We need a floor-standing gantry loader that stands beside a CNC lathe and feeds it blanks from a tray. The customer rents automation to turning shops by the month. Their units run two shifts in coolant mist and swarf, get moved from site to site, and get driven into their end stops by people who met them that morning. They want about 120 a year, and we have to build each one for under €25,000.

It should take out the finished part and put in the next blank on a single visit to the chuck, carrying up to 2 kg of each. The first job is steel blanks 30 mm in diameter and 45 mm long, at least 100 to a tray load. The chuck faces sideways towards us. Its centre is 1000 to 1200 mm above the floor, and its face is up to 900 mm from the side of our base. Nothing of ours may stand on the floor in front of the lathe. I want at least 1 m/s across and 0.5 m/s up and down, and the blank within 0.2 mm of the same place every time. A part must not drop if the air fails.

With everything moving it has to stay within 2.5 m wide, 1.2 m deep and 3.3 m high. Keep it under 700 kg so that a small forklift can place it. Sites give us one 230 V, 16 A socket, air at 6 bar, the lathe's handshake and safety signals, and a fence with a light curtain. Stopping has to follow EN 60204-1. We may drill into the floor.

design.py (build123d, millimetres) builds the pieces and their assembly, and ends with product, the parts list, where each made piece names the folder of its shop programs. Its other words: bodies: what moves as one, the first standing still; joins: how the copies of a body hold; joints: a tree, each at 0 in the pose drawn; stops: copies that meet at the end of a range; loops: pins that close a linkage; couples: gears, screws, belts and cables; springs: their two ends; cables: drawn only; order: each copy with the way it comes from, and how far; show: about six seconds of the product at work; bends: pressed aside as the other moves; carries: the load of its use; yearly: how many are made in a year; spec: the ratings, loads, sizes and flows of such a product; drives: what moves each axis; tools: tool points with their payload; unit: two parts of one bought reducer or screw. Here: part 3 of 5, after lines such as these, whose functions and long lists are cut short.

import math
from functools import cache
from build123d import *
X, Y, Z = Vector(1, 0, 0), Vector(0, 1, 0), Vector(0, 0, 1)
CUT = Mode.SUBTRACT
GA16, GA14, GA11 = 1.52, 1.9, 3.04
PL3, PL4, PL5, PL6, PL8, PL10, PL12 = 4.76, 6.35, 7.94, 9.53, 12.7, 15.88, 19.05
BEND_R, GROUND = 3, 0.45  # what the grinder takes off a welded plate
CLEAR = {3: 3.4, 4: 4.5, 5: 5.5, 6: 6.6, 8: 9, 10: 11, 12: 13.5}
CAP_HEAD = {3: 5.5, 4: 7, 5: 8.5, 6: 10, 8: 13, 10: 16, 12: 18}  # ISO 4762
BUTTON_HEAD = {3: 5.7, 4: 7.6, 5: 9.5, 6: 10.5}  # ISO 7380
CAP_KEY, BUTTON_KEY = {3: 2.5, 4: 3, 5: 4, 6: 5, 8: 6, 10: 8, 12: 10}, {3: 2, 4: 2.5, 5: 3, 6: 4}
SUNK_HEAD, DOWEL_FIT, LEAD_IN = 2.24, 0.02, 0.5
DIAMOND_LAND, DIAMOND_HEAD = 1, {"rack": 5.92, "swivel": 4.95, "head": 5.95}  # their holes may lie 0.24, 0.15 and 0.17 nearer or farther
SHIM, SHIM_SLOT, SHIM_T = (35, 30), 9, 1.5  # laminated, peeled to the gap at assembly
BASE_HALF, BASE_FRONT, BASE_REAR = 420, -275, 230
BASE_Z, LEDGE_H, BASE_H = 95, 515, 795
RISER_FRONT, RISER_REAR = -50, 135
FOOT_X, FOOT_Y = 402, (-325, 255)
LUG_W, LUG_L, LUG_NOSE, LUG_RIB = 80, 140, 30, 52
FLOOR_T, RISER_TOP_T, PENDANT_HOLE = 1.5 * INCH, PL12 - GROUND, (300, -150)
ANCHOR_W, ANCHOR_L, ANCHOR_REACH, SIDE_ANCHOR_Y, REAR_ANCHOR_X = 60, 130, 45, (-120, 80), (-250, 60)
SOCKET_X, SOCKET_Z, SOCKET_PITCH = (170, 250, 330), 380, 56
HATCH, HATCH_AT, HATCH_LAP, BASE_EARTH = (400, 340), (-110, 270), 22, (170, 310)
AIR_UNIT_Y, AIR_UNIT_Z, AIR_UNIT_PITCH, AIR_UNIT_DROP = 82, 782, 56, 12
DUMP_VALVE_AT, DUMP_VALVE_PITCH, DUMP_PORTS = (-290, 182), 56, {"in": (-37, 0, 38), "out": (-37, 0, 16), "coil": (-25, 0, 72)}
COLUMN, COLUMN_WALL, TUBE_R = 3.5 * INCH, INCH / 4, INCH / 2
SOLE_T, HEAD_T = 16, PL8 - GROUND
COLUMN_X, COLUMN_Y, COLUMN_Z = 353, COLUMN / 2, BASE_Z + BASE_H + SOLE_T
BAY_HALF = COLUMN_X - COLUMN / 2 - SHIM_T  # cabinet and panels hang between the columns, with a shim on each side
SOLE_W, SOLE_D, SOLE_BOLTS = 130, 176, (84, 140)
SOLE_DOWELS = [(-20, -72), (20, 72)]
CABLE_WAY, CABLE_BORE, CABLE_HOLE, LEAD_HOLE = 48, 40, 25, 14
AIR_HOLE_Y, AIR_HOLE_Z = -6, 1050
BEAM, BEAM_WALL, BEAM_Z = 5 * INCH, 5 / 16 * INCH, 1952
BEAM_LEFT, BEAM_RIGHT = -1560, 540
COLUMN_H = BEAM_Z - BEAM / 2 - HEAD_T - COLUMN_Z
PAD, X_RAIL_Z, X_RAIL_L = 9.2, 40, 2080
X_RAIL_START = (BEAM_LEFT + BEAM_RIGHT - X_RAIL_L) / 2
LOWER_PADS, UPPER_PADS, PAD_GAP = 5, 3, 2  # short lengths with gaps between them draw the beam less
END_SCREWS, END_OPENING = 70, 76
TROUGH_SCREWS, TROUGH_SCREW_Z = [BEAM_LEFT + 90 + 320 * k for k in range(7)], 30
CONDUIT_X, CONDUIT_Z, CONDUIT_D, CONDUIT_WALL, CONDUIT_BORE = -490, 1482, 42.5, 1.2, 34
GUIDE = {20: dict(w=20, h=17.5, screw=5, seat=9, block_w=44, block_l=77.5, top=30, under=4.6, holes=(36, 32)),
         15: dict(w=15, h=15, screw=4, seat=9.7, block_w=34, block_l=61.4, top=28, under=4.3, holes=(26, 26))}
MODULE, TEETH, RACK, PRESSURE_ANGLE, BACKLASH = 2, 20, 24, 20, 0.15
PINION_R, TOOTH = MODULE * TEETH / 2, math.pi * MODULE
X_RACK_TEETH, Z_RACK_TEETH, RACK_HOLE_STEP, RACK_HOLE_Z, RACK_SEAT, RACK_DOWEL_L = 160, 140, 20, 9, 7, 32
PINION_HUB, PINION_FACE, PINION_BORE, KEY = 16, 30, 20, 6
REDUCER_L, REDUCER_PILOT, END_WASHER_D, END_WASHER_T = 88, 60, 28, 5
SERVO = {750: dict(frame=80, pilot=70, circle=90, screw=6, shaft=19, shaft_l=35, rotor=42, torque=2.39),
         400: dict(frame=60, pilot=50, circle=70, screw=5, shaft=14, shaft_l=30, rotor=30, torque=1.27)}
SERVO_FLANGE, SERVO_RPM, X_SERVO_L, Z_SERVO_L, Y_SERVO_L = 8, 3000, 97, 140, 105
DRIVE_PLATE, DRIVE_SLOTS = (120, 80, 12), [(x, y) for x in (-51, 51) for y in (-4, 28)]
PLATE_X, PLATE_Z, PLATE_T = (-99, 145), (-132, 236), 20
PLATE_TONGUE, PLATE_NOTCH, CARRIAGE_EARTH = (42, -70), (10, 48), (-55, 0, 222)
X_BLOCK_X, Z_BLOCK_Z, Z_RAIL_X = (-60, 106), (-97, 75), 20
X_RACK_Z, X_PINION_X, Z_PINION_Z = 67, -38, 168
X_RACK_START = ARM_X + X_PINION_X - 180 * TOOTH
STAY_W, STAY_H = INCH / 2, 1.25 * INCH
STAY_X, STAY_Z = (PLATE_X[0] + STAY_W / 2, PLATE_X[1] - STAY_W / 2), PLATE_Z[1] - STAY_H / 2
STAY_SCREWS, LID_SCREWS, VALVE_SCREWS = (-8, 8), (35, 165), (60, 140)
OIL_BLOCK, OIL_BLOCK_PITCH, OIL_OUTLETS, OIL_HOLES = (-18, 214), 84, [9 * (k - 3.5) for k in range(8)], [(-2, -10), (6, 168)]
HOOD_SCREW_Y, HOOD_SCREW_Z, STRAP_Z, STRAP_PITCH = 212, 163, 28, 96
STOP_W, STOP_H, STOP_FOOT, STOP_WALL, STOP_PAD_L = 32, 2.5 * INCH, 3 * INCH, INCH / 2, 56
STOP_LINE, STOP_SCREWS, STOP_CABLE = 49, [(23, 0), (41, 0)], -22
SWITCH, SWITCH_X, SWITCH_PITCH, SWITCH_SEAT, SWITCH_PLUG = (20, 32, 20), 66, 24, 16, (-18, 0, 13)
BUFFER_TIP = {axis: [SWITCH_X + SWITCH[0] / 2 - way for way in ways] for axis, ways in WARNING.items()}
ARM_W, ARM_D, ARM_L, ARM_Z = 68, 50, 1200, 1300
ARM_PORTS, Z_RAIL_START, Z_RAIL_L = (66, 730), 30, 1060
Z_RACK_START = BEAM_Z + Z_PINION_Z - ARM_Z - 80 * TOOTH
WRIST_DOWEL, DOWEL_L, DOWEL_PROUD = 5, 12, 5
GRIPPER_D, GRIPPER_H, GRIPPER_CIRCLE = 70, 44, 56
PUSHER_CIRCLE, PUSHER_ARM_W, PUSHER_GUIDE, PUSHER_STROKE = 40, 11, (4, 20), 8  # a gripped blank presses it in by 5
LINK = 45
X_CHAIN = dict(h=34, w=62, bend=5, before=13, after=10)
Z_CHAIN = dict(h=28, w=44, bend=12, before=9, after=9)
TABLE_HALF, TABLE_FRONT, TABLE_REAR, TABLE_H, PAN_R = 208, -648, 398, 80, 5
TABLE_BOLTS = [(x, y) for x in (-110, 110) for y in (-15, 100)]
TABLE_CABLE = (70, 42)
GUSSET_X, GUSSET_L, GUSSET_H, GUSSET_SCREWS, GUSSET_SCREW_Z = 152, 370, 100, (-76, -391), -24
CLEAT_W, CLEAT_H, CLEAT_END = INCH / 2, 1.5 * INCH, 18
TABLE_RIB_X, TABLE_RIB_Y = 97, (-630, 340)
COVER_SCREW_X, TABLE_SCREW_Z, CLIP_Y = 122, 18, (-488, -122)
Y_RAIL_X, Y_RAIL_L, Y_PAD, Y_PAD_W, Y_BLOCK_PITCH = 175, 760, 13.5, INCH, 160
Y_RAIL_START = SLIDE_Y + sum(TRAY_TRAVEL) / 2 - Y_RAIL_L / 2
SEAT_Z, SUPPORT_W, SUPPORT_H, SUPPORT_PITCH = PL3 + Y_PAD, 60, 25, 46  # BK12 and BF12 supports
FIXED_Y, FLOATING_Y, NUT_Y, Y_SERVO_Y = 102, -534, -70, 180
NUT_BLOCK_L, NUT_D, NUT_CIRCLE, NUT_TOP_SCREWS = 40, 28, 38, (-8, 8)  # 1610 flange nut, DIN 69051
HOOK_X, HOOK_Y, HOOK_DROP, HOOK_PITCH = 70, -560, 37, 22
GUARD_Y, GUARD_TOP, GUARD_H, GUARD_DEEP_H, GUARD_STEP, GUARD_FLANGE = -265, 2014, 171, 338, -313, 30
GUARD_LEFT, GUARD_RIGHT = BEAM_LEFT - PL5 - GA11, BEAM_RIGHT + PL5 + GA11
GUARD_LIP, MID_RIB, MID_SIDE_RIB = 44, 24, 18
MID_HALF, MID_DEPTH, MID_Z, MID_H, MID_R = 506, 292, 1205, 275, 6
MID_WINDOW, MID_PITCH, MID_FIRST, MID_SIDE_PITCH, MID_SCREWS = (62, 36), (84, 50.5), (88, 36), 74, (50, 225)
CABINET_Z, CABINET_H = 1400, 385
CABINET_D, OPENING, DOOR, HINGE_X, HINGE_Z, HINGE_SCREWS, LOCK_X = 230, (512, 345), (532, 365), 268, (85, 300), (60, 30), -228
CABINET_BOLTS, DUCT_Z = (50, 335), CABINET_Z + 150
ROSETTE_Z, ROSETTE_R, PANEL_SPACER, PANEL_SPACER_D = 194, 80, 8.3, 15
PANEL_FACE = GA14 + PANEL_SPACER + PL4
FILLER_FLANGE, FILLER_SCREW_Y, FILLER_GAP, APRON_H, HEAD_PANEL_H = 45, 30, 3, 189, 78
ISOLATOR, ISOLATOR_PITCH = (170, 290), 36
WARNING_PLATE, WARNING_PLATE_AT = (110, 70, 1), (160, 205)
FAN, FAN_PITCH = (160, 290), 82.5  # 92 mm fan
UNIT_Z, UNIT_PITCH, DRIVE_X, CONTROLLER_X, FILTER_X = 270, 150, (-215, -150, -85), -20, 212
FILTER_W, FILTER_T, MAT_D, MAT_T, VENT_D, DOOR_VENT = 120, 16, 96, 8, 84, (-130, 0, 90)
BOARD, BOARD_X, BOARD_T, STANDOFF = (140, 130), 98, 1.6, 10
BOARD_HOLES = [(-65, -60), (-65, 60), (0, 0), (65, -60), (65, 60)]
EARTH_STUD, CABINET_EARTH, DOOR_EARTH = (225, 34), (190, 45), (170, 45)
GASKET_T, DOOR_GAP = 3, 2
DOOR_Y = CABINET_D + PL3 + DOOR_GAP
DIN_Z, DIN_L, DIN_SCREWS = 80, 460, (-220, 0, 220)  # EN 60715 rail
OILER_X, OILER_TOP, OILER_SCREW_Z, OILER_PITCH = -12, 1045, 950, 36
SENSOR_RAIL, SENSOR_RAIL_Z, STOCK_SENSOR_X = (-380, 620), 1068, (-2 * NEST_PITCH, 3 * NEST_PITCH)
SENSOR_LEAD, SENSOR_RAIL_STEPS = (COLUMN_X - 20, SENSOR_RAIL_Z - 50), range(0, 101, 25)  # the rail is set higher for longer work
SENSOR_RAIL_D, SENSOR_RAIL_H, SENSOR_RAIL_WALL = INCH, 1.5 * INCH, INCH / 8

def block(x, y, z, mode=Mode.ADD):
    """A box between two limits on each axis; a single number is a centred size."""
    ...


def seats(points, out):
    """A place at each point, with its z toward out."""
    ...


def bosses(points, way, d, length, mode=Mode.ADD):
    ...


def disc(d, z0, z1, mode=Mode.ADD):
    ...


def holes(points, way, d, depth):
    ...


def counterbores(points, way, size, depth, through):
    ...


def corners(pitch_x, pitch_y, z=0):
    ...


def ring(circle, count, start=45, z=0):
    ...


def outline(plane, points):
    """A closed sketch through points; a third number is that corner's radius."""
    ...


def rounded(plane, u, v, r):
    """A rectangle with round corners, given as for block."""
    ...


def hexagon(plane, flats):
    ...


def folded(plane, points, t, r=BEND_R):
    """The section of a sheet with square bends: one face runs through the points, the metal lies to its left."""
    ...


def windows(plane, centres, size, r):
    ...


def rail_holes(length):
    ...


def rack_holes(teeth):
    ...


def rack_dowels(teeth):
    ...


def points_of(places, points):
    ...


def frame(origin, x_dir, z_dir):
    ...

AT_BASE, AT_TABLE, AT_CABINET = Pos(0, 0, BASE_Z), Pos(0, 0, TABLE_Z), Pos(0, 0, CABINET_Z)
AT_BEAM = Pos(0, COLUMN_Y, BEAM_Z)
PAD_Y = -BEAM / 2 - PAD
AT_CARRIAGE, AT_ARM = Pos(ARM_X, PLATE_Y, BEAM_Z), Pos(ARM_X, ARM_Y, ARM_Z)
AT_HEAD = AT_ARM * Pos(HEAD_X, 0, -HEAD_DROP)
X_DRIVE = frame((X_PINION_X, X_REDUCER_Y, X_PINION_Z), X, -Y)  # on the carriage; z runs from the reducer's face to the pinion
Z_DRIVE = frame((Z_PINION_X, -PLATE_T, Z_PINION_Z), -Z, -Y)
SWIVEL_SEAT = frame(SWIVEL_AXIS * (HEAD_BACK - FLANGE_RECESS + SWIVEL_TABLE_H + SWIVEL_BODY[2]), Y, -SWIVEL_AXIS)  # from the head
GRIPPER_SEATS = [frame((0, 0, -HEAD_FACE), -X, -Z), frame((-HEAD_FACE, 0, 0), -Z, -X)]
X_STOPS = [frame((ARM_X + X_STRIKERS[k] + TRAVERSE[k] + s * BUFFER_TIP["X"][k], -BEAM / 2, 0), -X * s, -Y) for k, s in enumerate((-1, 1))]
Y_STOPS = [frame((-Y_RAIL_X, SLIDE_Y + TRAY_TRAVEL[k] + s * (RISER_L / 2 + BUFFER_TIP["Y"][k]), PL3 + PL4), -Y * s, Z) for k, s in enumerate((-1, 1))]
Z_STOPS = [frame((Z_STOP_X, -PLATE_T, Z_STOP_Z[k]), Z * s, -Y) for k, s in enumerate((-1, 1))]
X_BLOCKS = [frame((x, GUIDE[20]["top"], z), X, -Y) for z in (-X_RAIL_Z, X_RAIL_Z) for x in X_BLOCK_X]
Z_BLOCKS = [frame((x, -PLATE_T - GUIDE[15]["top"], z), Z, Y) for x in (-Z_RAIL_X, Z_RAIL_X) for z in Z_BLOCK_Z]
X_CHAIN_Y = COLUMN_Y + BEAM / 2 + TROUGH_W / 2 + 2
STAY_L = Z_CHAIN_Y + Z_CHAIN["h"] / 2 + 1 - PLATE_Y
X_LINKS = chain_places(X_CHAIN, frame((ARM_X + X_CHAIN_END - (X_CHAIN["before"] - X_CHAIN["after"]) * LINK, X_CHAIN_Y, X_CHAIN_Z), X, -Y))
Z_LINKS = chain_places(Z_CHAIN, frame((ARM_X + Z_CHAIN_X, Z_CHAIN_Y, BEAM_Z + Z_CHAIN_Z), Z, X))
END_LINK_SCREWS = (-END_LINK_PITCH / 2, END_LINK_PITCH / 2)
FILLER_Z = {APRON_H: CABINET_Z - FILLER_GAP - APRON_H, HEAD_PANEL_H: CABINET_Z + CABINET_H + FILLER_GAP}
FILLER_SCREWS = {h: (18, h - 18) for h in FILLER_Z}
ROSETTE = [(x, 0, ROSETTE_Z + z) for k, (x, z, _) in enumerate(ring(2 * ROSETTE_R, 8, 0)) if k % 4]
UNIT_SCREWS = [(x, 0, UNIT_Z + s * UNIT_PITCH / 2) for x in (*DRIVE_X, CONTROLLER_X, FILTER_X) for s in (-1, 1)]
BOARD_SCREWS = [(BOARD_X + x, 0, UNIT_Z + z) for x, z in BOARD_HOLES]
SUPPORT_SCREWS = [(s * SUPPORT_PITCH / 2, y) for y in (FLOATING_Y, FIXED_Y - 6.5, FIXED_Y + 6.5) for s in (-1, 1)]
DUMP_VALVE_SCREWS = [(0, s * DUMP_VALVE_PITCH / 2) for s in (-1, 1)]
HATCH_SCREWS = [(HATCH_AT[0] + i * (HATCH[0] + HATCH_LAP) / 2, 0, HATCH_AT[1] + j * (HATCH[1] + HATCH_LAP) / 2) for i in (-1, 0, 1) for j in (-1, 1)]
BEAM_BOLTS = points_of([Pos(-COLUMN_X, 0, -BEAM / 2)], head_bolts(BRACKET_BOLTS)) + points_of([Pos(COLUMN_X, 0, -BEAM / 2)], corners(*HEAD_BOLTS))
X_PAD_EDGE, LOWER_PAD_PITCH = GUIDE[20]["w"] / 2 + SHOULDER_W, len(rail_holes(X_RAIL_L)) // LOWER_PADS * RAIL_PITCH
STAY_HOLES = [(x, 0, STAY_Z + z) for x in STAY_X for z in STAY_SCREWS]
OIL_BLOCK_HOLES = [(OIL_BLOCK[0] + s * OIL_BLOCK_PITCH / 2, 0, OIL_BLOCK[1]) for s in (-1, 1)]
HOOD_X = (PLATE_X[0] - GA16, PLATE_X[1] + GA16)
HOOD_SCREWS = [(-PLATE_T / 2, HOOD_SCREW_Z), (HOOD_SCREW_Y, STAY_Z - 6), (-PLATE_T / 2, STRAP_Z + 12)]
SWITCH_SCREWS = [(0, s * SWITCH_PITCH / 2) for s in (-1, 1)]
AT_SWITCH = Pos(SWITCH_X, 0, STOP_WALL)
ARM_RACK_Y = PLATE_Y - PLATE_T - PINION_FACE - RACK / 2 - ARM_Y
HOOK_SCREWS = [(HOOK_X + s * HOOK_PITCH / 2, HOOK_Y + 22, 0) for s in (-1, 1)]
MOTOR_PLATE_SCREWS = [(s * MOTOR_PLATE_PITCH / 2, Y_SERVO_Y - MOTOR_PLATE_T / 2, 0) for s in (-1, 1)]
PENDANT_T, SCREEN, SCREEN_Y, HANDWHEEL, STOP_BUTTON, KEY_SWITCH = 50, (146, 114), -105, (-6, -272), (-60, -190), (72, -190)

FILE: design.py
def middle_guard(side):
    """One half; x = 0 is the middle seam, y = 0 the front of the columns."""
    with BuildPart() as part:
        plane = Plane(origin=(0, 0, 0), x_dir=X * side, z_dir=Z * side)
        path = [(0, 32 - MID_DEPTH), (0, -MID_DEPTH), (MID_HALF, -MID_DEPTH), (MID_HALF, 0), (COLUMN_X - 20, 0)]
        extrude(folded(plane, path, GA14, MID_R), MID_H, dir=Z)
        cells = [(i, j) for i in range(5) for j in range(5) if side < 0 or i < 3 or j > 2]  # the right half keeps a field for labels
        front = [(side * (MID_FIRST[0] + i * MID_PITCH[0]), MID_FIRST[1] + j * MID_PITCH[1]) for i, j in cells]
        extrude(windows(Plane.XZ.offset(MID_DEPTH), front, MID_WINDOW, 2), GA14, dir=Y, mode=CUT)
        flank = [(-MID_DEPTH / 2 + i * MID_SIDE_PITCH, MID_FIRST[1] + j * MID_PITCH[1]) for i in (-1, 0, 1) for j in range(5)]
        extrude(windows(Plane.YZ.offset(side * MID_HALF), flank, MID_WINDOW, 2), GA14, dir=-X * side, mode=CUT)
        holes([(side * COLUMN_X, 0, z) for z in MID_SCREWS], -Y, CLEAR[6], GA14)
        holes([(0, 22 - MID_DEPTH, z) for z in MID_SCREWS], X * side, CLEAR[5], GA14)
    return part.part


def make_guard_rib():
    """Stiffens the upper or lower edge of a guard half from inside"""
    front, side, end = GA14 - MID_DEPTH, MID_HALF - GA14, COLUMN_X - 20
    outer = [(GA14, front, MID_R + 1), (side, front, MID_R + 1), (side, -GA14, MID_R + 1), (end, -GA14)]
    inner = [(end, -MID_RIB, 6), (MID_HALF - MID_SIDE_RIB, -MID_RIB, 10), (MID_HALF - MID_SIDE_RIB, MID_RIB - MID_DEPTH, 10), (GA14, MID_RIB - MID_DEPTH)]
    with BuildPart() as part:
        extrude(outline(Plane.XY, outer + inner), PL3 / 2, both=True)
    return part.part


def make_left_guard():
    return middle_guard(-1)


def make_right_guard():
    return middle_guard(1)


def bay_section(depth):
    return folded(Plane.XY, [(-BAY_HALF, depth), (-BAY_HALF, 0), (BAY_HALF, 0), (BAY_HALF, depth)], GA14)


def filler(height):
    with BuildPart() as part:
        extrude(bay_section(FILLER_FLANGE), height, dir=Z)
        holes([(-BAY_HALF, FILLER_SCREW_Y, z) for z in FILLER_SCREWS[height]], X, CLEAR[5], 2 * BAY_HALF)
    return part.part


def make_apron_panel():
    return filler(APRON_H)


def make_head_panel():
    return filler(HEAD_PANEL_H)


def make_sensor_rail():
    """z = 0 lies against the backs of the columns, and -y is up."""
    with BuildPart() as part:
        block(SENSOR_RAIL, SENSOR_RAIL_H, (0, SENSOR_RAIL_D))
        block(SENSOR_RAIL, SENSOR_RAIL_H - 2 * SENSOR_RAIL_WALL, (SENSOR_RAIL_WALL, SENSOR_RAIL_D), CUT)
        holes([(s * COLUMN_X, 0, 0) for s in (-1, 1)] + [(SENSOR_RAIL[1] - 85, -6, 0)], Z, CLEAR[6], SENSOR_RAIL_WALL)
        holes([(x + s * 12.5, 0, 0) for x in STOCK_SENSOR_X for s in (-1, 1)], Z, 3, SENSOR_RAIL_WALL)
        holes([(x, 0, 0) for x in STOCK_SENSOR_X], Z, 9, SENSOR_RAIL_WALL)
    return part.part


def make_stock_sensor():
    """Its lens, at -y, looks down into the nests that pass under it."""
    with BuildPart() as part:
        extrude(rounded(Plane.XY, 36, 30, 6), 17, dir=Z)
        bosses([(0, -15, 8.5)], -Y, 12, 2)
        holes([(s * 12.5, 0, 0) for s in (-1, 1)], Z, CLEAR[3], 17)
    return part.part


# ---------------------------------------------------------------- air and oil

OILER_Y = 54


def make_oiler_bracket():
    """y = 0 lies on the column's back, z = 0 is the top of its roof."""
    with BuildPart() as part:
        extrude(folded(Plane.YZ, [(108, 0), (0, 0), (0, -112)], GA11), 42, both=True)
        holes([(s * 14, 0, OILER_SCREW_Z - OILER_TOP) for s in (-1, 1)], Y, CLEAR[5], GA11)
        holes([(s * OILER_PITCH / 2, OILER_Y, 0) for s in (-1, 1)], -Z, CLEAR[5], GA11)
    return part.part


def make_oiler_pump():
    with BuildPart() as part:
        extrude(rounded(Plane.XY, 80, 88, 6), 44, dir=-Z)
        bosses([(-40, 30, -24)], -X, 24, 8)  # filler cap
        holes([(s * OILER_PITCH / 2, 0, 0) for s in (-1, 1)], -Z, 5, 10)
    return part.part


def make_oiler_tank():
    with BuildPart() as part:
        extrude(rounded(Plane.XY.offset(-44), 76, 84, 8), 66, dir=-Z)
        fillet(part.edges().group_by(Axis.Z)[0], 4)
        extrude(rounded(Plane.XY.offset(-44), 70, 78, 5), 62, dir=-Z, mode=CUT)
    return part.part


def make_air_unit():
    """Filter regulator with G1/4 ports; z = 0 is the back of its bracket, +y is up."""
    with BuildPart() as part:
        block(AIR_UNIT_PITCH + 14, (-AIR_UNIT_DROP - 8, 4), (0, 3))
        block(40, 36, (0, 48))
        bosses([(0, 18, 28)], Y, 30, 32)  # knob
        bosses([(0, -18, 28)], -Y, 34, 40)  # bowl
        bosses([(0, -58, 28)], -Y, 10, 10)  # drain
        bosses([(-34, 4, 30)], X, 14, 68)  # push-in fittings
        disc(40, 48, 62)  # gauge with pressure switch
        holes([(s * AIR_UNIT_PITCH / 2, -AIR_UNIT_DROP, 0) for s in (-1, 1)], Z, CLEAR[5], 3)
    return part.part


def make_dump_valve():
    """Shuts off and vents the air when its coil drops or its knob is locked"""
    with BuildPart() as part:
        block(50, DUMP_VALVE_PITCH + 14, (0, 3))
        block(50, 40, (0, 56))
        block((DUMP_PORTS["coil"][0], -2), 30, (56, 86))
        bosses([(12, 0, 56)], Z, 22, 18)  # knob
        bosses([(25, 0, 22)], X, 16, 34)  # silencer
        bosses([DUMP_PORTS["in"], DUMP_PORTS["out"]], X, 14, 12)
        holes(DUMP_VALVE_SCREWS, Z, CLEAR[5], 3)
    return part.part


# ---------------------------------------------------------------- cabinet

FAN_SCREWS = [(BAY_HALF, FAN[0] + y, FAN[1] + z) for y, z, _ in corners(FAN_PITCH, FAN_PITCH)]
ISOLATOR_SCREWS = [(-BAY_HALF, ISOLATOR[0], ISOLATOR[1] + s * ISOLATOR_PITCH / 2) for s in (-1, 1)]
PLUG_PITCH, PLUG_H, DRIVE_SOCKET_X, DRIVE_SOCKETS = 45, 8, 14, {"power": 131, "encoder": 100}
PANEL_UNITS = {"Servo drive": (50, 150, 9), "Motion controller": (44, 120, 0), "Mains filter": (50, 45, 0)}


def make_cabinet_shell():
    with BuildPart() as part:
        extrude(bay_section(CABINET_D), CABINET_H, dir=Z)
        holes(ROSETTE, Y, CLEAR[5], GA14)
        holes([(-BAY_HALF, COLUMN_Y, z) for z in CABINET_BOLTS], X, 7.5, 2 * BAY_HALF)
        holes([(-BAY_HALF, COLUMN_Y, DUCT_Z - CABINET_Z)], X, CABLE_WAY, 2 * BAY_HALF)
        holes([(-BAY_HALF, X_CHAIN_Y, CONDUIT_Z - CABINET_Z)], X, 40.5, GA14)
        holes([(-BAY_HALF, *ISOLATOR)], X, 22.5, GA14)
        holes(ISOLATOR_SCREWS, X, CLEAR[4], GA14)
        holes(FAN_SCREWS, -X, CLEAR[4], GA14)
        holes([(BAY_HALF, *CABINET_EARTH)], -X, CLEAR[5], GA14)
        holes([(BAY_HALF, *FAN)], -X, VENT_D, GA14)
    return part.part


def make_cabinet_end():
    """Floor or roof"""
    half = BAY_HALF - GA14
    with BuildPart() as part:
        extrude(outline(Plane.XY, [(-half, GA14, BEND_R + 0.5), (half, GA14, BEND_R + 0.5), (half, CABINET_D), (-half, CABINET_D)]), GA14, dir=Z)
    return part.part


def hinge_screws(side):
    return [(HINGE_X + side * HINGE_SCREWS[0] / 2, 0, z + s * HINGE_SCREWS[1] / 2) for z in HINGE_Z for s in (-1, 1)]


def make_cabinet_frame():
    with BuildPart() as part:
        block(2 * BAY_HALF, (0, PL3), (0, CABINET_H))
        extrude(windows(Plane.XZ, [(0, CABINET_H / 2)], OPENING, 4), PL3, dir=Y, mode=CUT)
        holes(hinge_screws(1), Y, CLEAR[5], PL3)
    return part.part


def make_cabinet_door():
    with BuildPart() as part:
        extrude(windows(Plane.XZ, [(0, CABINET_H / 2)], DOOR, 4), GA11, dir=Y)
        holes([DOOR_VENT], Y, VENT_D, GA11)
        holes(points_of([frame(DOOR_VENT, -X, Y)], corners(FAN_PITCH, FAN_PITCH)), Y, CLEAR[4], GA11)
        holes(hinge_screws(-1) + [(DOOR_EARTH[0], 0, DOOR_EARTH[1])], Y, CLEAR[5], GA11)
        holes([(LOCK_X, 0, CABINET_H / 2)], Y, 22.5, GA11)
    return part.part


def make_door_gasket():
    """Drawn free: the shut door squeezes it by a third"""
    with BuildPart() as part:
        extrude(windows(Plane.XZ, [(0, CABINET_H / 2)], [size - 2 for size in DOOR], 4), GASKET_T, dir=-Y)
        extrude(windows(Plane.XZ, [(0, CABINET_H / 2)], [size + 2 for size in OPENING], 4), GASKET_T, dir=-Y, mode=CUT)
    return part.part


HINGE_LEAF, LEAF_SEAT = 7, 5.2


def hinge_leaf(side):
    """The pin is the z axis; side 1 is the frame's leaf, which carries it."""
    t = HINGE_LEAF + (GA11 + DOOR_GAP if side > 0 else 0)
    with BuildPart() as part:
        block((side * 6, side * 38), (-t, 0), 50)
        for z0, z1 in ((-25, -12.1), (12.1, 25)) if side > 0 else ((-12, 12),):
            disc(11, z0, z1)
            block((0, side * 6), (-5.5, 0), (z0, z1))
        disc(5 if side > 0 else 5.1, -13, 13, Mode.ADD if side > 0 else CUT)
        screws = [(side * HINGE_SCREWS[0] / 2, 0, s * HINGE_SCREWS[1] / 2) for s in (-1, 1)]
        if side > 0:
            counterbores(screws, -Y, 5, LEAF_SEAT, t)
        else:
            holes(screws, -Y, 5, t)
    return part.part


def make_lock_housing():
    with BuildPart() as part:
        disc(28, 0, 5)
        disc(22, -14, 0)
        disc(12.1, -14, 5, CUT)
        disc(18.1, 0, 5, CUT)
    return part.part


def make_lock_spindle():
    with BuildPart() as part:
        disc(18, 0.05, 3)
        block(8, 8, (3, 10))
        disc(12, -14.1, 0.05)
        block(8, 8, (-17, -14.1))
        disc(5, -17, -5, CUT)
    return part.part


def make_lock_cam():
    grip = GA11 + DOOR_GAP + PL3
    with BuildPart() as part:
        shape = [(-10, -14.1), (17, -14.1), (25, -grip), (40, -grip), (40, -grip - 3), (27, -grip - 3), (19, -17.1), (-10, -17.1)]
        extrude(outline(Plane.XZ, shape), 9, both=True)
        for s in (-1, 1):  # ramps that draw the door onto its gasket
            extrude(outline(Plane.YZ.offset(20), [(3 * s, -grip), (9 * s, -grip), (9 * s, -grip - 1.8)]), 20, dir=X, mode=CUT)
        block(8.05, 8.05, 40, CUT)
    return part.part


def make_panel_spacer():
    with BuildPart() as part:
        disc(PANEL_SPACER_D, 0, PANEL_SPACER)
        disc(CLEAR[5], 0, PANEL_SPACER, CUT)
    return part.part


def make_mounting_plate():
    with BuildPart() as part:
        extrude(windows(Plane.XZ, [(0, CABINET_H / 2)], (OPENING[0] - 12, OPENING[1] - 10), 4), PL4, dir=-Y)
        holes(ROSETTE + [(EARTH_STUD[0], 0, EARTH_STUD[1])], -Y, 5, PL4)
        holes(UNIT_SCREWS + [(x, 0, DIN_Z) for x in DIN_SCREWS], -Y, 4, PL4)
        holes(BOARD_SCREWS, -Y, 3, PL4)
    return part.part


def panel_unit(width, depth, fins):
    """A book-shaped unit on two tabs, with plugs on its face; z = 0 lies on the mounting plate, +y is up."""
    with BuildPart() as part:
        block(width, UNIT_PITCH + 14, (0, 3))
        block(width, UNIT_PITCH - 14, (0, depth))
        for k in range(fins):
            block((width / 2 - 12, width / 2), UNIT_PITCH - 14, (12 + 14 * k, 20 + 14 * k), CUT)
        for y in (-PLUG_PITCH, 0, PLUG_PITCH):
            block(18, (y - 15, y + 15), (depth, depth + PLUG_H))
        for z in DRIVE_SOCKETS.values() if fins else ():
            block((DRIVE_SOCKET_X - 8, DRIVE_SOCKET_X + 8), (7 - UNIT_PITCH / 2, 7 - UNIT_PITCH / 2 - PLUG_H), (z - 12, z + 12))
        holes([(0, s * UNIT_PITCH / 2, 0) for s in (-1, 1)], Z, CLEAR[4], 3)
    return part.part


def make_earth_lug():
    with BuildPart() as part:
        disc(10, 0, 1)
        block((0, 14), 5, (0, 1))
        bosses([(10, 0, 3.2)], X, 6, 10)
        disc(CLEAR[5], 0, 1, CUT)
    return part.part


def make_din_rail():
    with BuildPart() as part:
        side = [(13.5, 0), (13.5, 6.5), (17.5, 6.5), (17.5, 7.5), (12.5, 7.5), (12.5, 1)]
        extrude(outline(Plane.YZ, side + [(-y, z) for y, z in reversed(side)]), DIN_L / 2, both=True)
        holes([(x, 0, 0) for x in DIN_SCREWS], Z, CLEAR[4], 1)
    return part.part


def din_unit(width, height, depth):
    """A unit that clips to the rail, with a terminal shoulder above and below."""
    with BuildPart() as part:
        block(width, height, (3, depth - 16))
        block(width, height / 2, (3, depth))
        block(width, 35, (6.5, 7.5), CUT)
        block(width, 31, (3, 6.5), CUT)
    return part.part


def make_io_board():
    with BuildPart() as part:
        block(*BOARD, (0, BOARD_T))
        holes(BOARD_HOLES, Z, 3.2, BOARD_T)
    return part.part


def make_board_standoff():
    with BuildPart() as part:
        extrude(hexagon(Plane.XY, 5.5), STANDOFF)
        disc(3, -6, 0)
        disc(3, STANDOFF - 7, STANDOFF, CUT)
    return part.part


def make_fan():
    with BuildPart() as part:
        extrude(rounded(Plane.XY, 92, 92, 5), 25, dir=Z)
        disc(86, 0, 25, CUT)
        disc(34, 2, 23)
        with PolarLocations(29, 7):
            with Locations(Pos(0, 0, 12) * Rot(X=40)):
                Box(30, 22, 1.5)
        holes(corners(FAN_PITCH, FAN_PITCH), Z, 4, 12)
    return part.part


def make_filter_grille():
    """Louvres that shed drips, over a pocket for the mat; +y is up"""
    with BuildPart() as part:
        extrude(rounded(Plane.XY, FILTER_W, FILTER_W, 6), FILTER_T, dir=Z)
        disc(MAT_D, 0, MAT_T, CUT)
        for y in range(-30, 31, 10):
            extrude(outline(Plane.YZ, [(y - 3.5, MAT_T), (y + 3.5, MAT_T), (y - 1.5, FILTER_T), (y - 8.5, FILTER_T)]), 33, both=True, mode=CUT)
        holes(corners(FAN_PITCH, FAN_PITCH), Z, CLEAR[4], FILTER_T)
    return part.part


def make_filter_mat():
    with BuildPart() as part:
        disc(MAT_D, 0, MAT_T)
    return part.part


def make_warning_plate():
    """Tells the fitter to tighten the floor anchors first, and has a field for their torque"""
    width, height, t = WARNING_PLATE
    with BuildPart() as part:
        extrude(rounded(Plane.XY, width, height, 4), t, dir=Z)
    return part.part


def make_isolator():
    with BuildPart() as part:
        extrude(rounded(Plane.XY, 54, 54, 5), 16, dir=Z)
        disc(42, 16, 22)
        block(12, 48, (22, 36))
        disc(22, -40, 0)
        holes([(0, s * ISOLATOR_PITCH / 2, 0) for s in (-1, 1)], Z, 4, 10)
    return part.part


# ---------------------------------------------------------------- fasteners

@cache
def screw(standard, size, length):
    r = size / 2
    with BuildPart() as part:
        if standard == "ISO4762":
            top, key, rim = size, CAP_KEY[size], CAP_HEAD[size] / 2
            head = [(r, 0), (rim, 0), (rim, 0.9 * top), (0.9 * rim, top)]
        elif standard == "ISO7380":
            top, key, rim = 0.55 * size, BUTTON_KEY[size], BUTTON_HEAD[size] / 2
            head = [(r, 0), (rim, 0), (rim, 0.15 * top), (0.8 * rim, 0.6 * top), (0.48 * rim, top)]
        else:
            top, key, rim = 0, BUTTON_KEY[size], SUNK_HEAD * r
            head = [(r, r - rim), (rim, 0)]
        revolve(outline(Plane.XZ, [(0, -length), (r - 0.4, -length), (r, 0.4 - length), *head, (0, top)]), Axis.Z)
        extrude(hexagon(Plane.XY.offset(top), key), 0.45 * size, dir=-Z, mode=CUT)
    return part.part


def nut(size, flats, height):
    with BuildPart() as part:
        extrude(hexagon(Plane.XY, flats), height)
        disc(size, 0, height, CUT)
    return part.part


def lock_nut(size, flats, hex_height, height):
    with BuildPart() as part:
        add(nut(size, flats, hex_height))
        disc(flats - 0.5, hex_height, height)
        disc(size, 0, height, CUT)
    return part.part


def make_circlip():  # DIN 471, 10 x 1, without its lugs
    with BuildPart() as part:
        add(washer(9.6, 13.5, 1))
        block((0, 10), 2, (0, 1), CUT)
    return part.part


def washer(bore, outside, t):
    with BuildPart() as part:
        disc(outside, 0, t)
        disc(bore, 0, t, CUT)
    return part.part


def make_slotted_shim():
    """Its slot opens toward +x."""
    with BuildPart() as part:
        extrude(rounded(Plane.XY, *SHIM, 2), SHIM_T, dir=Z)
        disc(SHIM_SLOT, 0, SHIM_T, CUT)
        block((0, SHIM[0]), SHIM_SLOT, (0, SHIM_T), CUT)
    return part.part


def dowel(d, length):
    with BuildPart() as part:
        disc(d, 0, length)
        chamfer(part.edges().filter_by(GeomType.CIRCLE), d / 10)
    return part.part


def diamond_pin(d, length, proud, head):
    """Its head is relieved along x, toward the round dowel or the pilot, and bears on two narrow lands"""
    shank, land = length - proud - LEAD_IN, DIAMOND_LAND / 2
    crown = math.sqrt(head ** 2 / 4 - land ** 2)
    with BuildPart() as part:
        disc(d, 0, shank)
        disc(head, shank, length)
        rims = part.edges().filter_by(GeomType.CIRCLE).sort_by(Axis.Z)
        chamfer([rims[0], rims[-1]], d / 10)
        for s in (-1, 1):
            flank = [(d, -d), (land, -d), (land, -crown), (d / 3, 0), (land, crown), (land, d), (d, d)]
            extrude(outline(Plane.XY.offset(shank), [(s * x, y) for x, y in flank]), length - shank, dir=Z, mode=CUT)
    return part.part


# ---------------------------------------------------------------- where each copy goes, body by body

def on(places, points):
    """Every point in every place."""
    return [place * Pos(*p) for place in (places if isinstance(places, list) else [places]) for p in points]


def within(parent, places):
    return [parent * place for place in places]


def screw_line(y):
    return AT_TABLE * frame((0, y, SEAT_Z + SUPPORT_H), -X, Y)


def on_panel(x, z):
    return AT_CABINET * frame((x, PANEL_FACE, z), -X, Y)

def stop_set(parent, stops, axis):
    places = within(parent, stops)
    switches = [place * AT_SWITCH for place in places]
    return {"Stop bracket": places, "Stop screw": on(places, [(*p, STOP_WALL) for p in STOP_SCREWS]),
            "Buffer": [p * frame((tip, 0, STOP_LINE), Y, X) for p, tip in zip(places, BUFFER_TIP[axis])],
            "Buffer nut": [p * frame((STOP_WALL, 0, STOP_LINE), Y, X) for p in places],
            "Limit switch": switches, "Switch screw": on(switches, [(*p, SWITCH_SEAT) for p in SWITCH_SCREWS])}


def both(first, second):
    return {name: first[name] + second[name] for name in first}


def rack_set(axis, places, teeth, dowelled_ends):
    """A round dowel fixes one end of each rack, at the joint where two meet; a diamond pin leaves the other end free lengthwise."""
    pins = [[place * frame((x, RACK_DOWEL_L - RACK / 2, RACK_HOLE_Z), X, -Y) for x in rack_dowels(teeth)] for place in places]
    return {f"{axis} rack": places,
            f"{axis} rack screw": [place * frame((x, RACK_SEAT - RACK / 2, RACK_HOLE_Z), X, -Y) for place in places for x in rack_holes(teeth)],
            "Rack dowel": [pair[end] for pair, end in zip(pins, dowelled_ends)], "Rack diamond pin": [pair[1 - end] for pair, end in zip(pins, dowelled_ends)]}


def dowels(places, points):
    """Pressed into what lies under z = 0."""
    return on(places, [(*p[:2], DOWEL_PROUD - DOWEL_L) for p in points])


def pinion_set(place):
    end = [place * Pos(0, 0, PINION_FACE + RACK + END_WASHER_T)]
    return {"Reducer output": [place], "Pinion key": [place], "Pinion": [place], "Pinion washer": end, "Pinion screw": end}


def rail_screws(places, size, length):
    return on(places, [(x, 0, GUIDE[size]["seat"]) for x in rail_holes(length)])


def named(prefix, pieces, own):
    return {f"{prefix} {name.lower()}" if name in own else name: places for name, places in pieces.items()}


SIDES = (-1, 1)
FEET = [Pos(s * FOOT_X, y, 0) * Rot(Z=180 * k) for k, y in enumerate(FOOT_Y) for s in SIDES]
COLUMNS = [Pos(s * COLUMN_X, COLUMN_Y, COLUMN_Z) for s in SIDES]
SOCKETS = [AT_BASE * frame((x, BASE_REAR, SOCKET_Z), -X, Y) for x in SOCKET_X]
X_RAILS = [AT_BEAM * frame((X_RAIL_START, PAD_Y, s * X_RAIL_Z), X, -Y) for s in SIDES]
Y_RAILS = [AT_TABLE * frame((s * Y_RAIL_X, Y_RAIL_START, SEAT_Z), Y, Z) for s in SIDES]
Z_RAILS = [AT_ARM * frame((s * Z_RAIL_X, ARM_D / 2, Z_RAIL_START), Z, Y) for s in SIDES]
X_RACKS = on(AT_BEAM, [(X_RACK_START + k * X_RACK_TEETH * TOOTH, PAD_Y - RACK / 2, X_RACK_Z) for k in range(2)])
AT_Z_RACK = AT_ARM * frame((ARM_W / 2, ARM_RACK_Y, Z_RACK_START), Z, X)
AT_TROUGH, AT_GUARD = AT_BEAM * Pos(0, BEAM / 2, -BEAM / 2), Pos(0, GUARD_Y, GUARD_TOP)
FITTINGS = [frame((-BAY_HALF, X_CHAIN_Y, CONDUIT_Z), Z, -X), frame((CONDUIT_X, X_CHAIN_Y, BEAM_Z - BEAM / 2), X, -Z)]
DRIVES = within(AT_CARRIAGE, [X_DRIVE, Z_DRIVE])
MOTORS = [place * Pos(0, 0, -REDUCER_L) * Rot(Z=turn) for place, turn in zip(DRIVES, (0, 180))]
AT_MOTOR_PLATE = AT_TABLE * frame((0, Y_SERVO_Y, SEAT_Z + SUPPORT_H), X, -Y)
AT_Y_MOTOR, AT_NUT = AT_MOTOR_PLATE * Rot(Z=-90), screw_line(NUT_Y + NUT_BLOCK_L / 2)
AT_PENDANT = AT_TABLE * frame((HOOK_X, HOOK_Y - 15, -HOOK_DROP), X, -Y)
AT_OILER_BRACKET = Pos(OILER_X - COLUMN_X, COLUMN, OILER_TOP)
AT_OILER = AT_OILER_BRACKET * Pos(0, OILER_Y, -GA11)
AT_AIR_UNIT = AT_BASE * frame((-BASE_HALF, AIR_UNIT_Y, AIR_UNIT_Z), -Y, -X)
AT_DUMP_VALVE = AT_BASE * Pos(*DUMP_VALVE_AT, LEDGE_H)
STOCK_SENSORS = [frame((x, COLUMN, SENSOR_RAIL_Z), X, -Y) for x in STOCK_SENSOR_X]
CLIPS = [AT_TABLE * frame((PL3 - TABLE_HALF, y, TABLE_SCREW_Z), Z, X) for y in CLIP_Y]
DOOR_FACE = DOOR_Y + GA11
HINGES = on(AT_CABINET, [(HINGE_X, DOOR_FACE + HINGE_LEAF, z) for z in HINGE_Z])
AT_LOCK = AT_CABINET * frame((LOCK_X, DOOR_FACE, CABINET_H / 2), -X, Y)
AT_FAN_FILTER, AT_DOOR_FILTER = AT_CABINET * frame((BAY_HALF, *FAN), Y, X), AT_CABINET * Pos(0, DOOR_FACE, 0) * frame(DOOR_VENT, -X, Y)
EARTH_POINTS = {"base": AT_BASE * frame((BASE_EARTH[0], BASE_REAR - PL4, BASE_EARTH[1]), X, -Y), "panel": on_panel(*EARTH_STUD),
                "cabinet": AT_CABINET * frame((BAY_HALF - GA14, *CABINET_EARTH), -Y, -X),
                "carriage": AT_CARRIAGE * Pos(0, STAY_L, 0) * frame(CARRIAGE_EARTH, X, -Y), "door": AT_CABINET * frame((DOOR_EARTH[0], DOOR_Y, DOOR_EARTH[1]), X, -Y)}
EARTH_SHEETS, EARTH_WASHER_T = {"cabinet": GA14, "carriage": GA11, "door": GA11}, 0.6
AT_BOARD = on_panel(BOARD_X, UNIT_Z)
AT_VALVES = AT_CARRIAGE * frame((STAY_X[0] + STAY_W / 2, sum(VALVE_SCREWS) / 2, STAY_Z - 6), Y, X)
AT_STRAP = AT_CARRIAGE * frame((HOOD_X[0], HOOD_SCREWS[2][0] - STRAP_PITCH / 2, HOOD_SCREWS[2][1]), Y, -X)
AT_SWIVEL, GRIPPERS = AT_HEAD * SWIVEL_SEAT, within(AT_HEAD, GRIPPER_SEATS)
HANDS, PUSHER_GUIDES = ("blank", "part"), on(GRIPPERS, ring(PUSHER_CIRCLE, 3, 60, GRIPPER_H))
JAWS = {f"{kind} jaw {k + 1}": place * Rot(Z=120 * k) for kind, place in zip(HANDS, GRIPPERS) for k in range(3)}
FLIP = Rot(X=180)
DIN_UNITS = {"Safety relay": ((45, 100, 95), [-175]), "Power supply": ((40, 90, 100), [-120, -70]), "Contactor": ((45, 77, 86), [-10]),
             "Terminal strip": ((110, 60, 48), [80]), "Breaker": ((36, 85, 70), [170])}


def link_bolts(*ends):
    """Each end link with its chain and the sheet that it lies on."""
    return {"Link screw": [place * frame((LINK / 2, 4 - chain["h"] / 2, z), X, Y) for place, chain, _ in ends for z in END_LINK_SCREWS],
            "Link nut": [place * frame((LINK / 2, -chain["h"] / 2 - 1 - sheet, z), X, -Y) for place, chain, sheet in ends for z in END_LINK_SCREWS]}


def earth_set(*names):
    """A toothed washer bites into a spot of bare metal under the lug, and a second locks it. Plate is tapped for a screw; sheet takes a bolt and a nut."""
    spots, thin, top = [EARTH_POINTS[name] for name in names], [name for name in names if name in EARTH_SHEETS], Pos(0, 0, 1 + 2 * EARTH_WASHER_T)
    return {"Earth lug": on(spots, [(0, 0, EARTH_WASHER_T)]), "Earth washer": on(spots, [(0, 0, 0), (0, 0, 1 + EARTH_WASHER_T)]),
            "Earth screw": [EARTH_POINTS[name] * top for name in names if name not in thin],
            "Earth bolt": [EARTH_POINTS[name] * Pos(0, 0, -EARTH_SHEETS[name]) * FLIP for name in thin], "Earth nut": [EARTH_POINTS[name] * top for name in thin]}


LAYOUT = {
    "frame": {
        "Floor plate": [AT_BASE], "Left cheek": on(AT_BASE, [(-BASE_HALF, 0, 0)]), "Right cheek": on(AT_BASE, [(BASE_HALF, 0, 0)]),
        "Deck": on(AT_BASE, [(0, 0, LEDGE_H - PL4)]), "Riser top": on(AT_BASE, [(0, 0, BASE_H - RISER_TOP_T)]),
        "Base front": on(AT_BASE, [(0, BASE_FRONT, 0)]), "Base rear": on(AT_BASE, [(0, BASE_REAR, 0)]),
        "Riser panel": on(AT_BASE, [(0, RISER_FRONT, LEDGE_H), (0, RISER_REAR - PL4, LEDGE_H)]),
        "Foot lug": within(AT_BASE, FEET), "Levelling foot": FEET, "Foot pad": FEET, "Foot nut": on(FEET, [(0, 0, BASE_Z - PL10 - 10)]),
        "Lug rib": [AT_BASE * Pos(s * (FOOT_X - LUG_W / 2 + 8), y, 0) * Rot(Z=180 * k) for k, y in enumerate((BASE_FRONT, BASE_REAR)) for s in SIDES],
        "Anchor lug": on(AT_BASE, [(BASE_HALF + ANCHOR_REACH, y, 0) for y in SIDE_ANCHOR_Y]) + [AT_BASE * frame((x, BASE_REAR + ANCHOR_REACH, 0), Y, Z) for x in REAR_ANCHOR_X],
        "Mains inlet": SOCKETS[:1], "Lathe socket": SOCKETS[1:2], "Guard socket": SOCKETS[2:], "Socket screw": on(SOCKETS, [(0, s * SOCKET_PITCH / 2, 4) for s in SIDES]),
        "Left column": COLUMNS[:1], "Right column": COLUMNS[1:], "Column sole": COLUMNS, "Column rib": on(COLUMNS, [(0, -COLUMN / 2, 0)]),
        "Column bolt": on(COLUMNS, corners(*SOLE_BOLTS)), "Column dowel": on(COLUMNS, [(*SOLE_DOWELS[0], -SOLE_T - 16)]),
        "Diamond pin": [place * frame((*SOLE_DOWELS[1], -SOLE_T - 16), Vector(SOLE_DOWELS[1]), Z) for place in COLUMNS],
        "Bracket flange": on(COLUMNS[0], [(0, 0, COLUMN_H)]), "Column head": on(COLUMNS[1], [(0, 0, COLUMN_H)]),
        "Bracket web": on(COLUMNS[0], [(-COLUMN / 2, 0, COLUMN_H)]),
        "Beam": [AT_BEAM], "Beam end": on(AT_BEAM, [(BEAM_LEFT - PL5, 0, 0), (BEAM_RIGHT, 0, 0)]),
        "Beam washer": within(AT_BEAM, seats([p - Z * HEAD_T for p in BEAM_BOLTS], -Z)), "Beam bolt": within(AT_BEAM, seats([p - Z * (HEAD_T + 1.6) for p in BEAM_BOLTS], -Z)),
        "Lower pad": on(AT_BEAM, [(k * LOWER_PAD_PITCH, PAD_Y, -X_RAIL_Z) for k in range(LOWER_PADS)]),
        **dict.fromkeys(("Left upper pad", "Upper pad", "Right upper pad"), on(AT_BEAM, [(0, PAD_Y, X_RAIL_Z)])),
        "X rail": X_RAILS, "X rail screw": rail_screws(X_RAILS, 20, X_RAIL_L),
        **rack_set("X", X_RACKS, X_RACK_TEETH, (1, 0)), **both(stop_set(AT_BEAM, X_STOPS, "X"), stop_set(AT_TABLE, Y_STOPS, "Y")),
        "Chain trough": [AT_TROUGH], "Trough screw": within(AT_TROUGH, seats([(x, GA14, TROUGH_SCREW_Z) for x in TROUGH_SCREWS], Y)),
        "X chain end": X_LINKS[:1], "X cable clamp": X_LINKS[:1], **link_bolts((X_LINKS[0], X_CHAIN, GA14)),
        "Conduit": [Pos(0, X_CHAIN_Y, 0)], "Conduit fitting": FITTINGS, "Conduit nut": on(FITTINGS, [(0, 0, -GA14 - 6)]),
        "Beam guard": [AT_GUARD], "Left cap": on(AT_GUARD, [(GUARD_LEFT, 0, 0)]), "Right cap": on(AT_GUARD, [(GUARD_RIGHT, 0, 0)]),
        "Cap screw": on([AT_BEAM * frame((x, 0, 0), Y, X * s) for x, s in zip((GUARD_LEFT, GUARD_RIGHT), SIDES)], corners(END_SCREWS, END_SCREWS)),
        "Left guard": [Pos(0, 0, MID_Z)], "Right guard": [Pos(0, 0, MID_Z)],
        "Guard rib": [Pos(0, 0, MID_Z + z) * Rot(Y=turn) for turn in (180, 0) for z in (PL3 / 2, MID_H - PL3 / 2)],
        "Guard screw": seats([(s * COLUMN_X, -GA14, MID_Z + z) for s in SIDES for z in MID_SCREWS], -Y),
        "Seam screw": seats([(GA14, 22 - MID_DEPTH, MID_Z + z) for z in MID_SCREWS], X),
        "Seam nut": seats([(-GA14, 22 - MID_DEPTH, MID_Z + z) for z in MID_SCREWS], -X),
        "Apron panel": [Pos(0, 0, FILLER_Z[APRON_H])], "Head panel": [Pos(0, 0, FILLER_Z[HEAD_PANEL_H])],
        "Panel screw": [frame((s * (BAY_HALF - GA14), FILLER_SCREW_Y, z0 + z), Y, -X * s) for s in SIDES for h, z0 in FILLER_Z.items() for z in FILLER_SCREWS[h]],
        "Sensor rail": [frame((0, COLUMN, SENSOR_RAIL_Z), X, Y)], "Sensor rail screw": seats([(s * COLUMN_X, COLUMN + SENSOR_RAIL_WALL, SENSOR_RAIL_Z) for s in SIDES], Y),
        "Stock sensor": STOCK_SENSORS, "Stock sensor screw": on(STOCK_SENSORS, [(s * 12.5, 0, 17) for s in SIDES]),
        "Oiler bracket": [AT_OILER_BRACKET], "Oiler pump": [AT_OILER], "Oiler tank": [AT_OILER],
        "Oiler bracket screw": within(AT_OILER_BRACKET, seats([(s * 14, GA11, OILER_SCREW_Z - OILER_TOP) for s in SIDES], Y)),
        "Oiler screw": on(AT_OILER, [(s * OILER_PITCH / 2, 0, GA11) for s in SIDES]),
        "Air unit": [AT_AIR_UNIT], "Air unit screw": on(AT_AIR_UNIT, [(s * AIR_UNIT_PITCH / 2, -AIR_UNIT_DROP, 3) for s in SIDES]),
        "Dump valve": [AT_DUMP_VALVE], "Dump valve screw": on(AT_DUMP_VALVE, [(*p, 3) for p in DUMP_VALVE_SCREWS]),
        "Table gusset": on(AT_TABLE, [(s * (GUSSET_X + PL5 / 2), RISER_FRONT, 0) for s in SIDES]),
        "Table pan": [AT_TABLE], "Table cover": [AT_TABLE], "Table end": on(AT_TABLE, [(0, TABLE_FRONT, 0), (0, TABLE_REAR - PL4, 0)]),
        "Table rib": on(AT_TABLE, [(s * TABLE_RIB_X, 0, 0) for s in SIDES]), "Stop pad": within(AT_TABLE, Y_STOPS),
        "Table cleat": on(AT_TABLE, [(s * (GUSSET_X - SHIM_T - CLEAT_W / 2), 0, 0) for s in SIDES]),
        "Slotted shim": [AT_TABLE * frame((s * GUSSET_X, y, GUSSET_SCREW_Z), Z, -X * s) for s in SIDES for y in GUSSET_SCREWS]
        + [frame((s * BAY_HALF, FILLER_SCREW_Y, z0 + z), -Y, X * s) for s in SIDES for h, z0 in FILLER_Z.items() for z in FILLER_SCREWS[h]]
        + [AT_CABINET * frame((s * BAY_HALF, COLUMN_Y, z), -Y, X * s) for s in SIDES for z in CABINET_BOLTS],
        "Riser seal": on(AT_TABLE, [(s * Y_RAIL_X, 0, TABLE_H - GA14) for s in SIDES]), "Nut seal": on(AT_TABLE, [(0, 0, TABLE_H - GA14)]),
        **dict.fromkeys(("Table rail pad", "Rear rail pad"), on(AT_TABLE, [(s * Y_RAIL_X, Y_RAIL_START, PL3) for s in SIDES])),
        **dict.fromkeys(("Screw pad", "Support pad"), on(AT_TABLE, [(0, 0, PL3)])),
        "Table bolt": on(AT_TABLE, [(*p, PL3) for p in TABLE_BOLTS]),
        "Gusset screw": [AT_TABLE * frame((s * (GUSSET_X + PL5), y, GUSSET_SCREW_Z), Y, X * s) for s in SIDES for y in GUSSET_SCREWS],
        "Cover screw": [AT_TABLE * frame((s * COVER_SCREW_X, y + way * GA14, TABLE_SCREW_Z), X, Y * way) for y, way in zip((TABLE_FRONT, TABLE_REAR), SIDES) for s in SIDES],
        "Cable clip": CLIPS, "Clip screw": [p * Pos(0, 0, -PL3) * FLIP for p in CLIPS],
        "Y rail": Y_RAILS, "Y rail screw": rail_screws(Y_RAILS, 15, Y_RAIL_L),
        "Fixed support": [screw_line(FIXED_Y)], "Fixed bearing outer": [screw_line(FIXED_Y)],
        "Floating support": [screw_line(FLOATING_Y)], "Floating bearing outer": [screw_line(FLOATING_Y)],
        "Support screw": on(AT_TABLE, [(*p, SEAT_Z + SUPPORT_H + 7.5) for p in SUPPORT_SCREWS]),
        "Motor plate": [AT_MOTOR_PLATE], "Motor plate screw": within(AT_TABLE, seats(MOTOR_PLATE_SCREWS, -Z)),
        "Y servo": [AT_Y_MOTOR], "Y servo screw": on(AT_Y_MOTOR * FLIP, ring(SERVO[400]["circle"], 4, z=SERVO_FLANGE)),
        "Pendant hook": on(AT_TABLE, [(HOOK_X, HOOK_Y, 0)]), "Hook screw": within(AT_TABLE * Pos(0, 0, -GA11), seats(HOOK_SCREWS, -Z)),
        "Pendant": [AT_PENDANT], "Pendant screen": [AT_PENDANT], "Pendant keys": [AT_PENDANT],
        **{name: on(AT_PENDANT, [(*p, PENDANT_T / 2)]) for name, p in (("Pendant dial", HANDWHEEL), ("Emergency stop", STOP_BUTTON), ("Mode switch", KEY_SWITCH))},
        "Cabinet shell": [AT_CABINET], "Cabinet end": on(AT_CABINET, [(0, 0, 0), (0, 0, CABINET_H - GA14)]),
        "Cabinet frame": on(AT_CABINET, [(0, CABINET_D, 0)]), "Frame leaf": HINGES,
        "Cabinet bolt": [AT_CABINET * frame((s * (BAY_HALF - GA14), COLUMN_Y, z), Y, -X * s) for s in SIDES for z in CABINET_BOLTS],
        "Hinge nut": within(AT_CABINET * Pos(0, CABINET_D, 0), seats(hinge_screws(1), -Y)),
        "Leaf screw": within(AT_CABINET * Pos(0, DOOR_FACE + HINGE_LEAF - LEAF_SEAT, 0), seats(hinge_screws(1), Y)),
        "Panel spacer": within(AT_CABINET * Pos(0, GA14, 0), seats(ROSETTE, Y)), "Spacer screw": within(AT_CABINET, seats(ROSETTE, -Y)),
        "Mounting plate": on(AT_CABINET, [(0, PANEL_FACE, 0)]), "Servo drive": [on_panel(x, UNIT_Z) for x in DRIVE_X],
        "Motion controller": [on_panel(CONTROLLER_X, UNIT_Z)], "Mains filter": [on_panel(FILTER_X, UNIT_Z)],
        "Unit screw": [on_panel(x, z) * Pos(0, 0, 3) for x, _, z in UNIT_SCREWS],
        "DIN rail": [on_panel(0, DIN_Z)], "DIN rail screw": [on_panel(x, DIN_Z) * Pos(0, 0, 1) for x in DIN_SCREWS],
        **{name: [on_panel(x, DIN_Z) for x in xs] for name, (_, xs) in DIN_UNITS.items()},
        **earth_set("base", "panel", "cabinet"),
        "Base hatch": on(AT_BASE, [(0, BASE_REAR, 0)]), "Hatch screw": within(AT_BASE * Pos(0, BASE_REAR + GA14, 0), seats(HATCH_SCREWS, Y)),
        "Cord gland": on(AT_BASE, [(*PENDANT_HOLE, FLOOR_T)]), "Table grommet": on(AT_TABLE, [(*TABLE_CABLE, PL3)]),
        "Air grommet": seats([(-COLUMN_X - COLUMN / 2, COLUMN_Y + AIR_HOLE_Y, AIR_HOLE_Z)], -X), "Sensor grommet": seats([(SENSOR_LEAD[0], COLUMN, SENSOR_LEAD[1])], Y),
        "Cabinet grommet": [frame((s * (BAY_HALF - GA14), COLUMN_Y, DUCT_Z), Y, -X * s) for s in SIDES],
        "Beam grommet": on(within(AT_BEAM, X_STOPS), [(STOP_CABLE, 0)]), "Column grommet": on(AT_BEAM, [(s * COLUMN_X, 0, BEAM_WALL - BEAM / 2) for s in SIDES]),
        "Column blind grommet": seats([(s * COLUMN_X, COLUMN, DUCT_Z) for s in SIDES], Y), "Beam blind grommet": on(AT_BEAM, [(s * COLUMN_X, 0, BEAM / 2) for s in SIDES]),
        "Board standoff": on(AT_BOARD, BOARD_HOLES), "IO board": on(AT_BOARD, [(0, 0, STANDOFF)]),
        "Board screw": on(AT_BOARD, [(*p, STANDOFF + BOARD_T) for p in BOARD_HOLES]), "Filter grille": [AT_FAN_FILTER], "Filter mat": [AT_FAN_FILTER],
        "Fan": [AT_CABINET * frame((BAY_HALF - GA14, *FAN), Y, -X)], "Fan screw": on(AT_FAN_FILTER, corners(FAN_PITCH, FAN_PITCH, FILTER_T)),
        "Warning plate": [AT_CABINET * frame((-BAY_HALF, *WARNING_PLATE_AT), -Y, -X)],
        "Isolator": [AT_CABINET * frame((-BAY_HALF, *ISOLATOR), -Y, -X)], "Isolator screw": within(AT_CABINET * Pos(GA14, 0, 0), seats(ISOLATOR_SCREWS, X))},
    "carriage": {
        "Carriage plate": [AT_CARRIAGE], "X block": within(AT_CARRIAGE, X_BLOCKS), "Z block": within(AT_CARRIAGE, Z_BLOCKS),
        "X block screw": on(within(AT_CARRIAGE, X_BLOCKS), corners(*GUIDE[20]["holes"], GUIDE[20]["top"] + PLATE_T - 9)),
        "Z block screw": on(within(AT_CARRIAGE, Z_BLOCKS), corners(*GUIDE[15]["holes"], GUIDE[15]["top"] + PLATE_T - 8)),
        "Drive plate": DRIVES, "X reducer": DRIVES[:1], "Z reducer": DRIVES[1:], "X servo": MOTORS[:1], "Z servo": MOTORS[1:],
        "Reducer screw": on(DRIVES, ring(SERVO[750]["circle"], 4, z=DRIVE_PLATE[2] - 6.5)),
        "Servo screw": on([m * FLIP for m in MOTORS], ring(SERVO[750]["circle"], 4, z=SERVO_FLANGE)),
        "Drive spacer": on(DRIVES[0], [(a[0], (a[1] + b[1]) / 2, DRIVE_PLATE[2]) for a, b in (DRIVE_SLOTS[:2], DRIVE_SLOTS[2:])]),
        "Drive washer": on(DRIVES[0], [(*p, -1.6) for p in DRIVE_SLOTS]) + on(DRIVES[1], [(*p, DRIVE_PLATE[2]) for p in DRIVE_SLOTS]),
        "X drive screw": [p * FLIP for p in on(DRIVES[0], [(*p, -1.6) for p in DRIVE_SLOTS])],
        "Z drive screw": on(DRIVES[1], [(*p, DRIVE_PLATE[2] + 1.6) for p in DRIVE_SLOTS]),
        "Carriage stay": on(AT_CARRIAGE, [(x, 0, STAY_Z) for x in STAY_X]), "Stay screw": within(AT_CARRIAGE * Pos(0, -PLATE_T, 0), seats(STAY_HOLES, -Y)),
        "Chain plate": on(AT_CARRIAGE, [(0, STAY_L, 0)]), "Chain plate screw": within(AT_CARRIAGE * Pos(0, STAY_L + GA11, 0), seats(STAY_HOLES, Y)),
        "X chain end": X_LINKS[-1:], "X cable clamp": X_LINKS[-1:], "Z chain end": Z_LINKS[:1], "Z cable clamp": Z_LINKS[:1],
        "Carriage grommet": on(AT_CARRIAGE * Z_STOPS[1], [(STOP_CABLE, 0)]),
        **link_bolts((X_LINKS[-1], X_CHAIN, GA11), (Z_LINKS[0], Z_CHAIN, GA11)), **earth_set("carriage"),
        **stop_set(AT_CARRIAGE, Z_STOPS, "Z"),
        "Valve manifold": [AT_VALVES], "Valve screw": on(AT_VALVES, [(y - sum(VALVE_SCREWS) / 2, 0, 20) for y in VALVE_SCREWS]),
        "Oil distributor": [AT_CARRIAGE * frame((OIL_BLOCK[0], 0, OIL_BLOCK[1]), X, Y)],
        "Distributor screw": within(AT_CARRIAGE * Pos(0, 15, 0), seats(OIL_BLOCK_HOLES, Y)),
        "Hood left": [AT_CARRIAGE], "Hood right": [AT_CARRIAGE], "Hood lid": on(AT_CARRIAGE, [(0, 0, PLATE_Z[1])]), "Hood strap": [AT_STRAP],
        "Hood screw": [AT_CARRIAGE * frame((x, *p), Y, X * s) for x, s, count in zip(HOOD_X, SIDES, (2, 3)) for p in HOOD_SCREWS[:count]]
        + on(AT_CARRIAGE, [(x, y, PLATE_Z[1] + GA16) for x in STAY_X for y in LID_SCREWS]),
        "Strap screw": on(AT_STRAP, [(s * STRAP_PITCH / 2, 0, GA16) for s in SIDES]), "Strap nut": [AT_STRAP * Pos(-STRAP_PITCH / 2, 0, -GA16) * FLIP]},
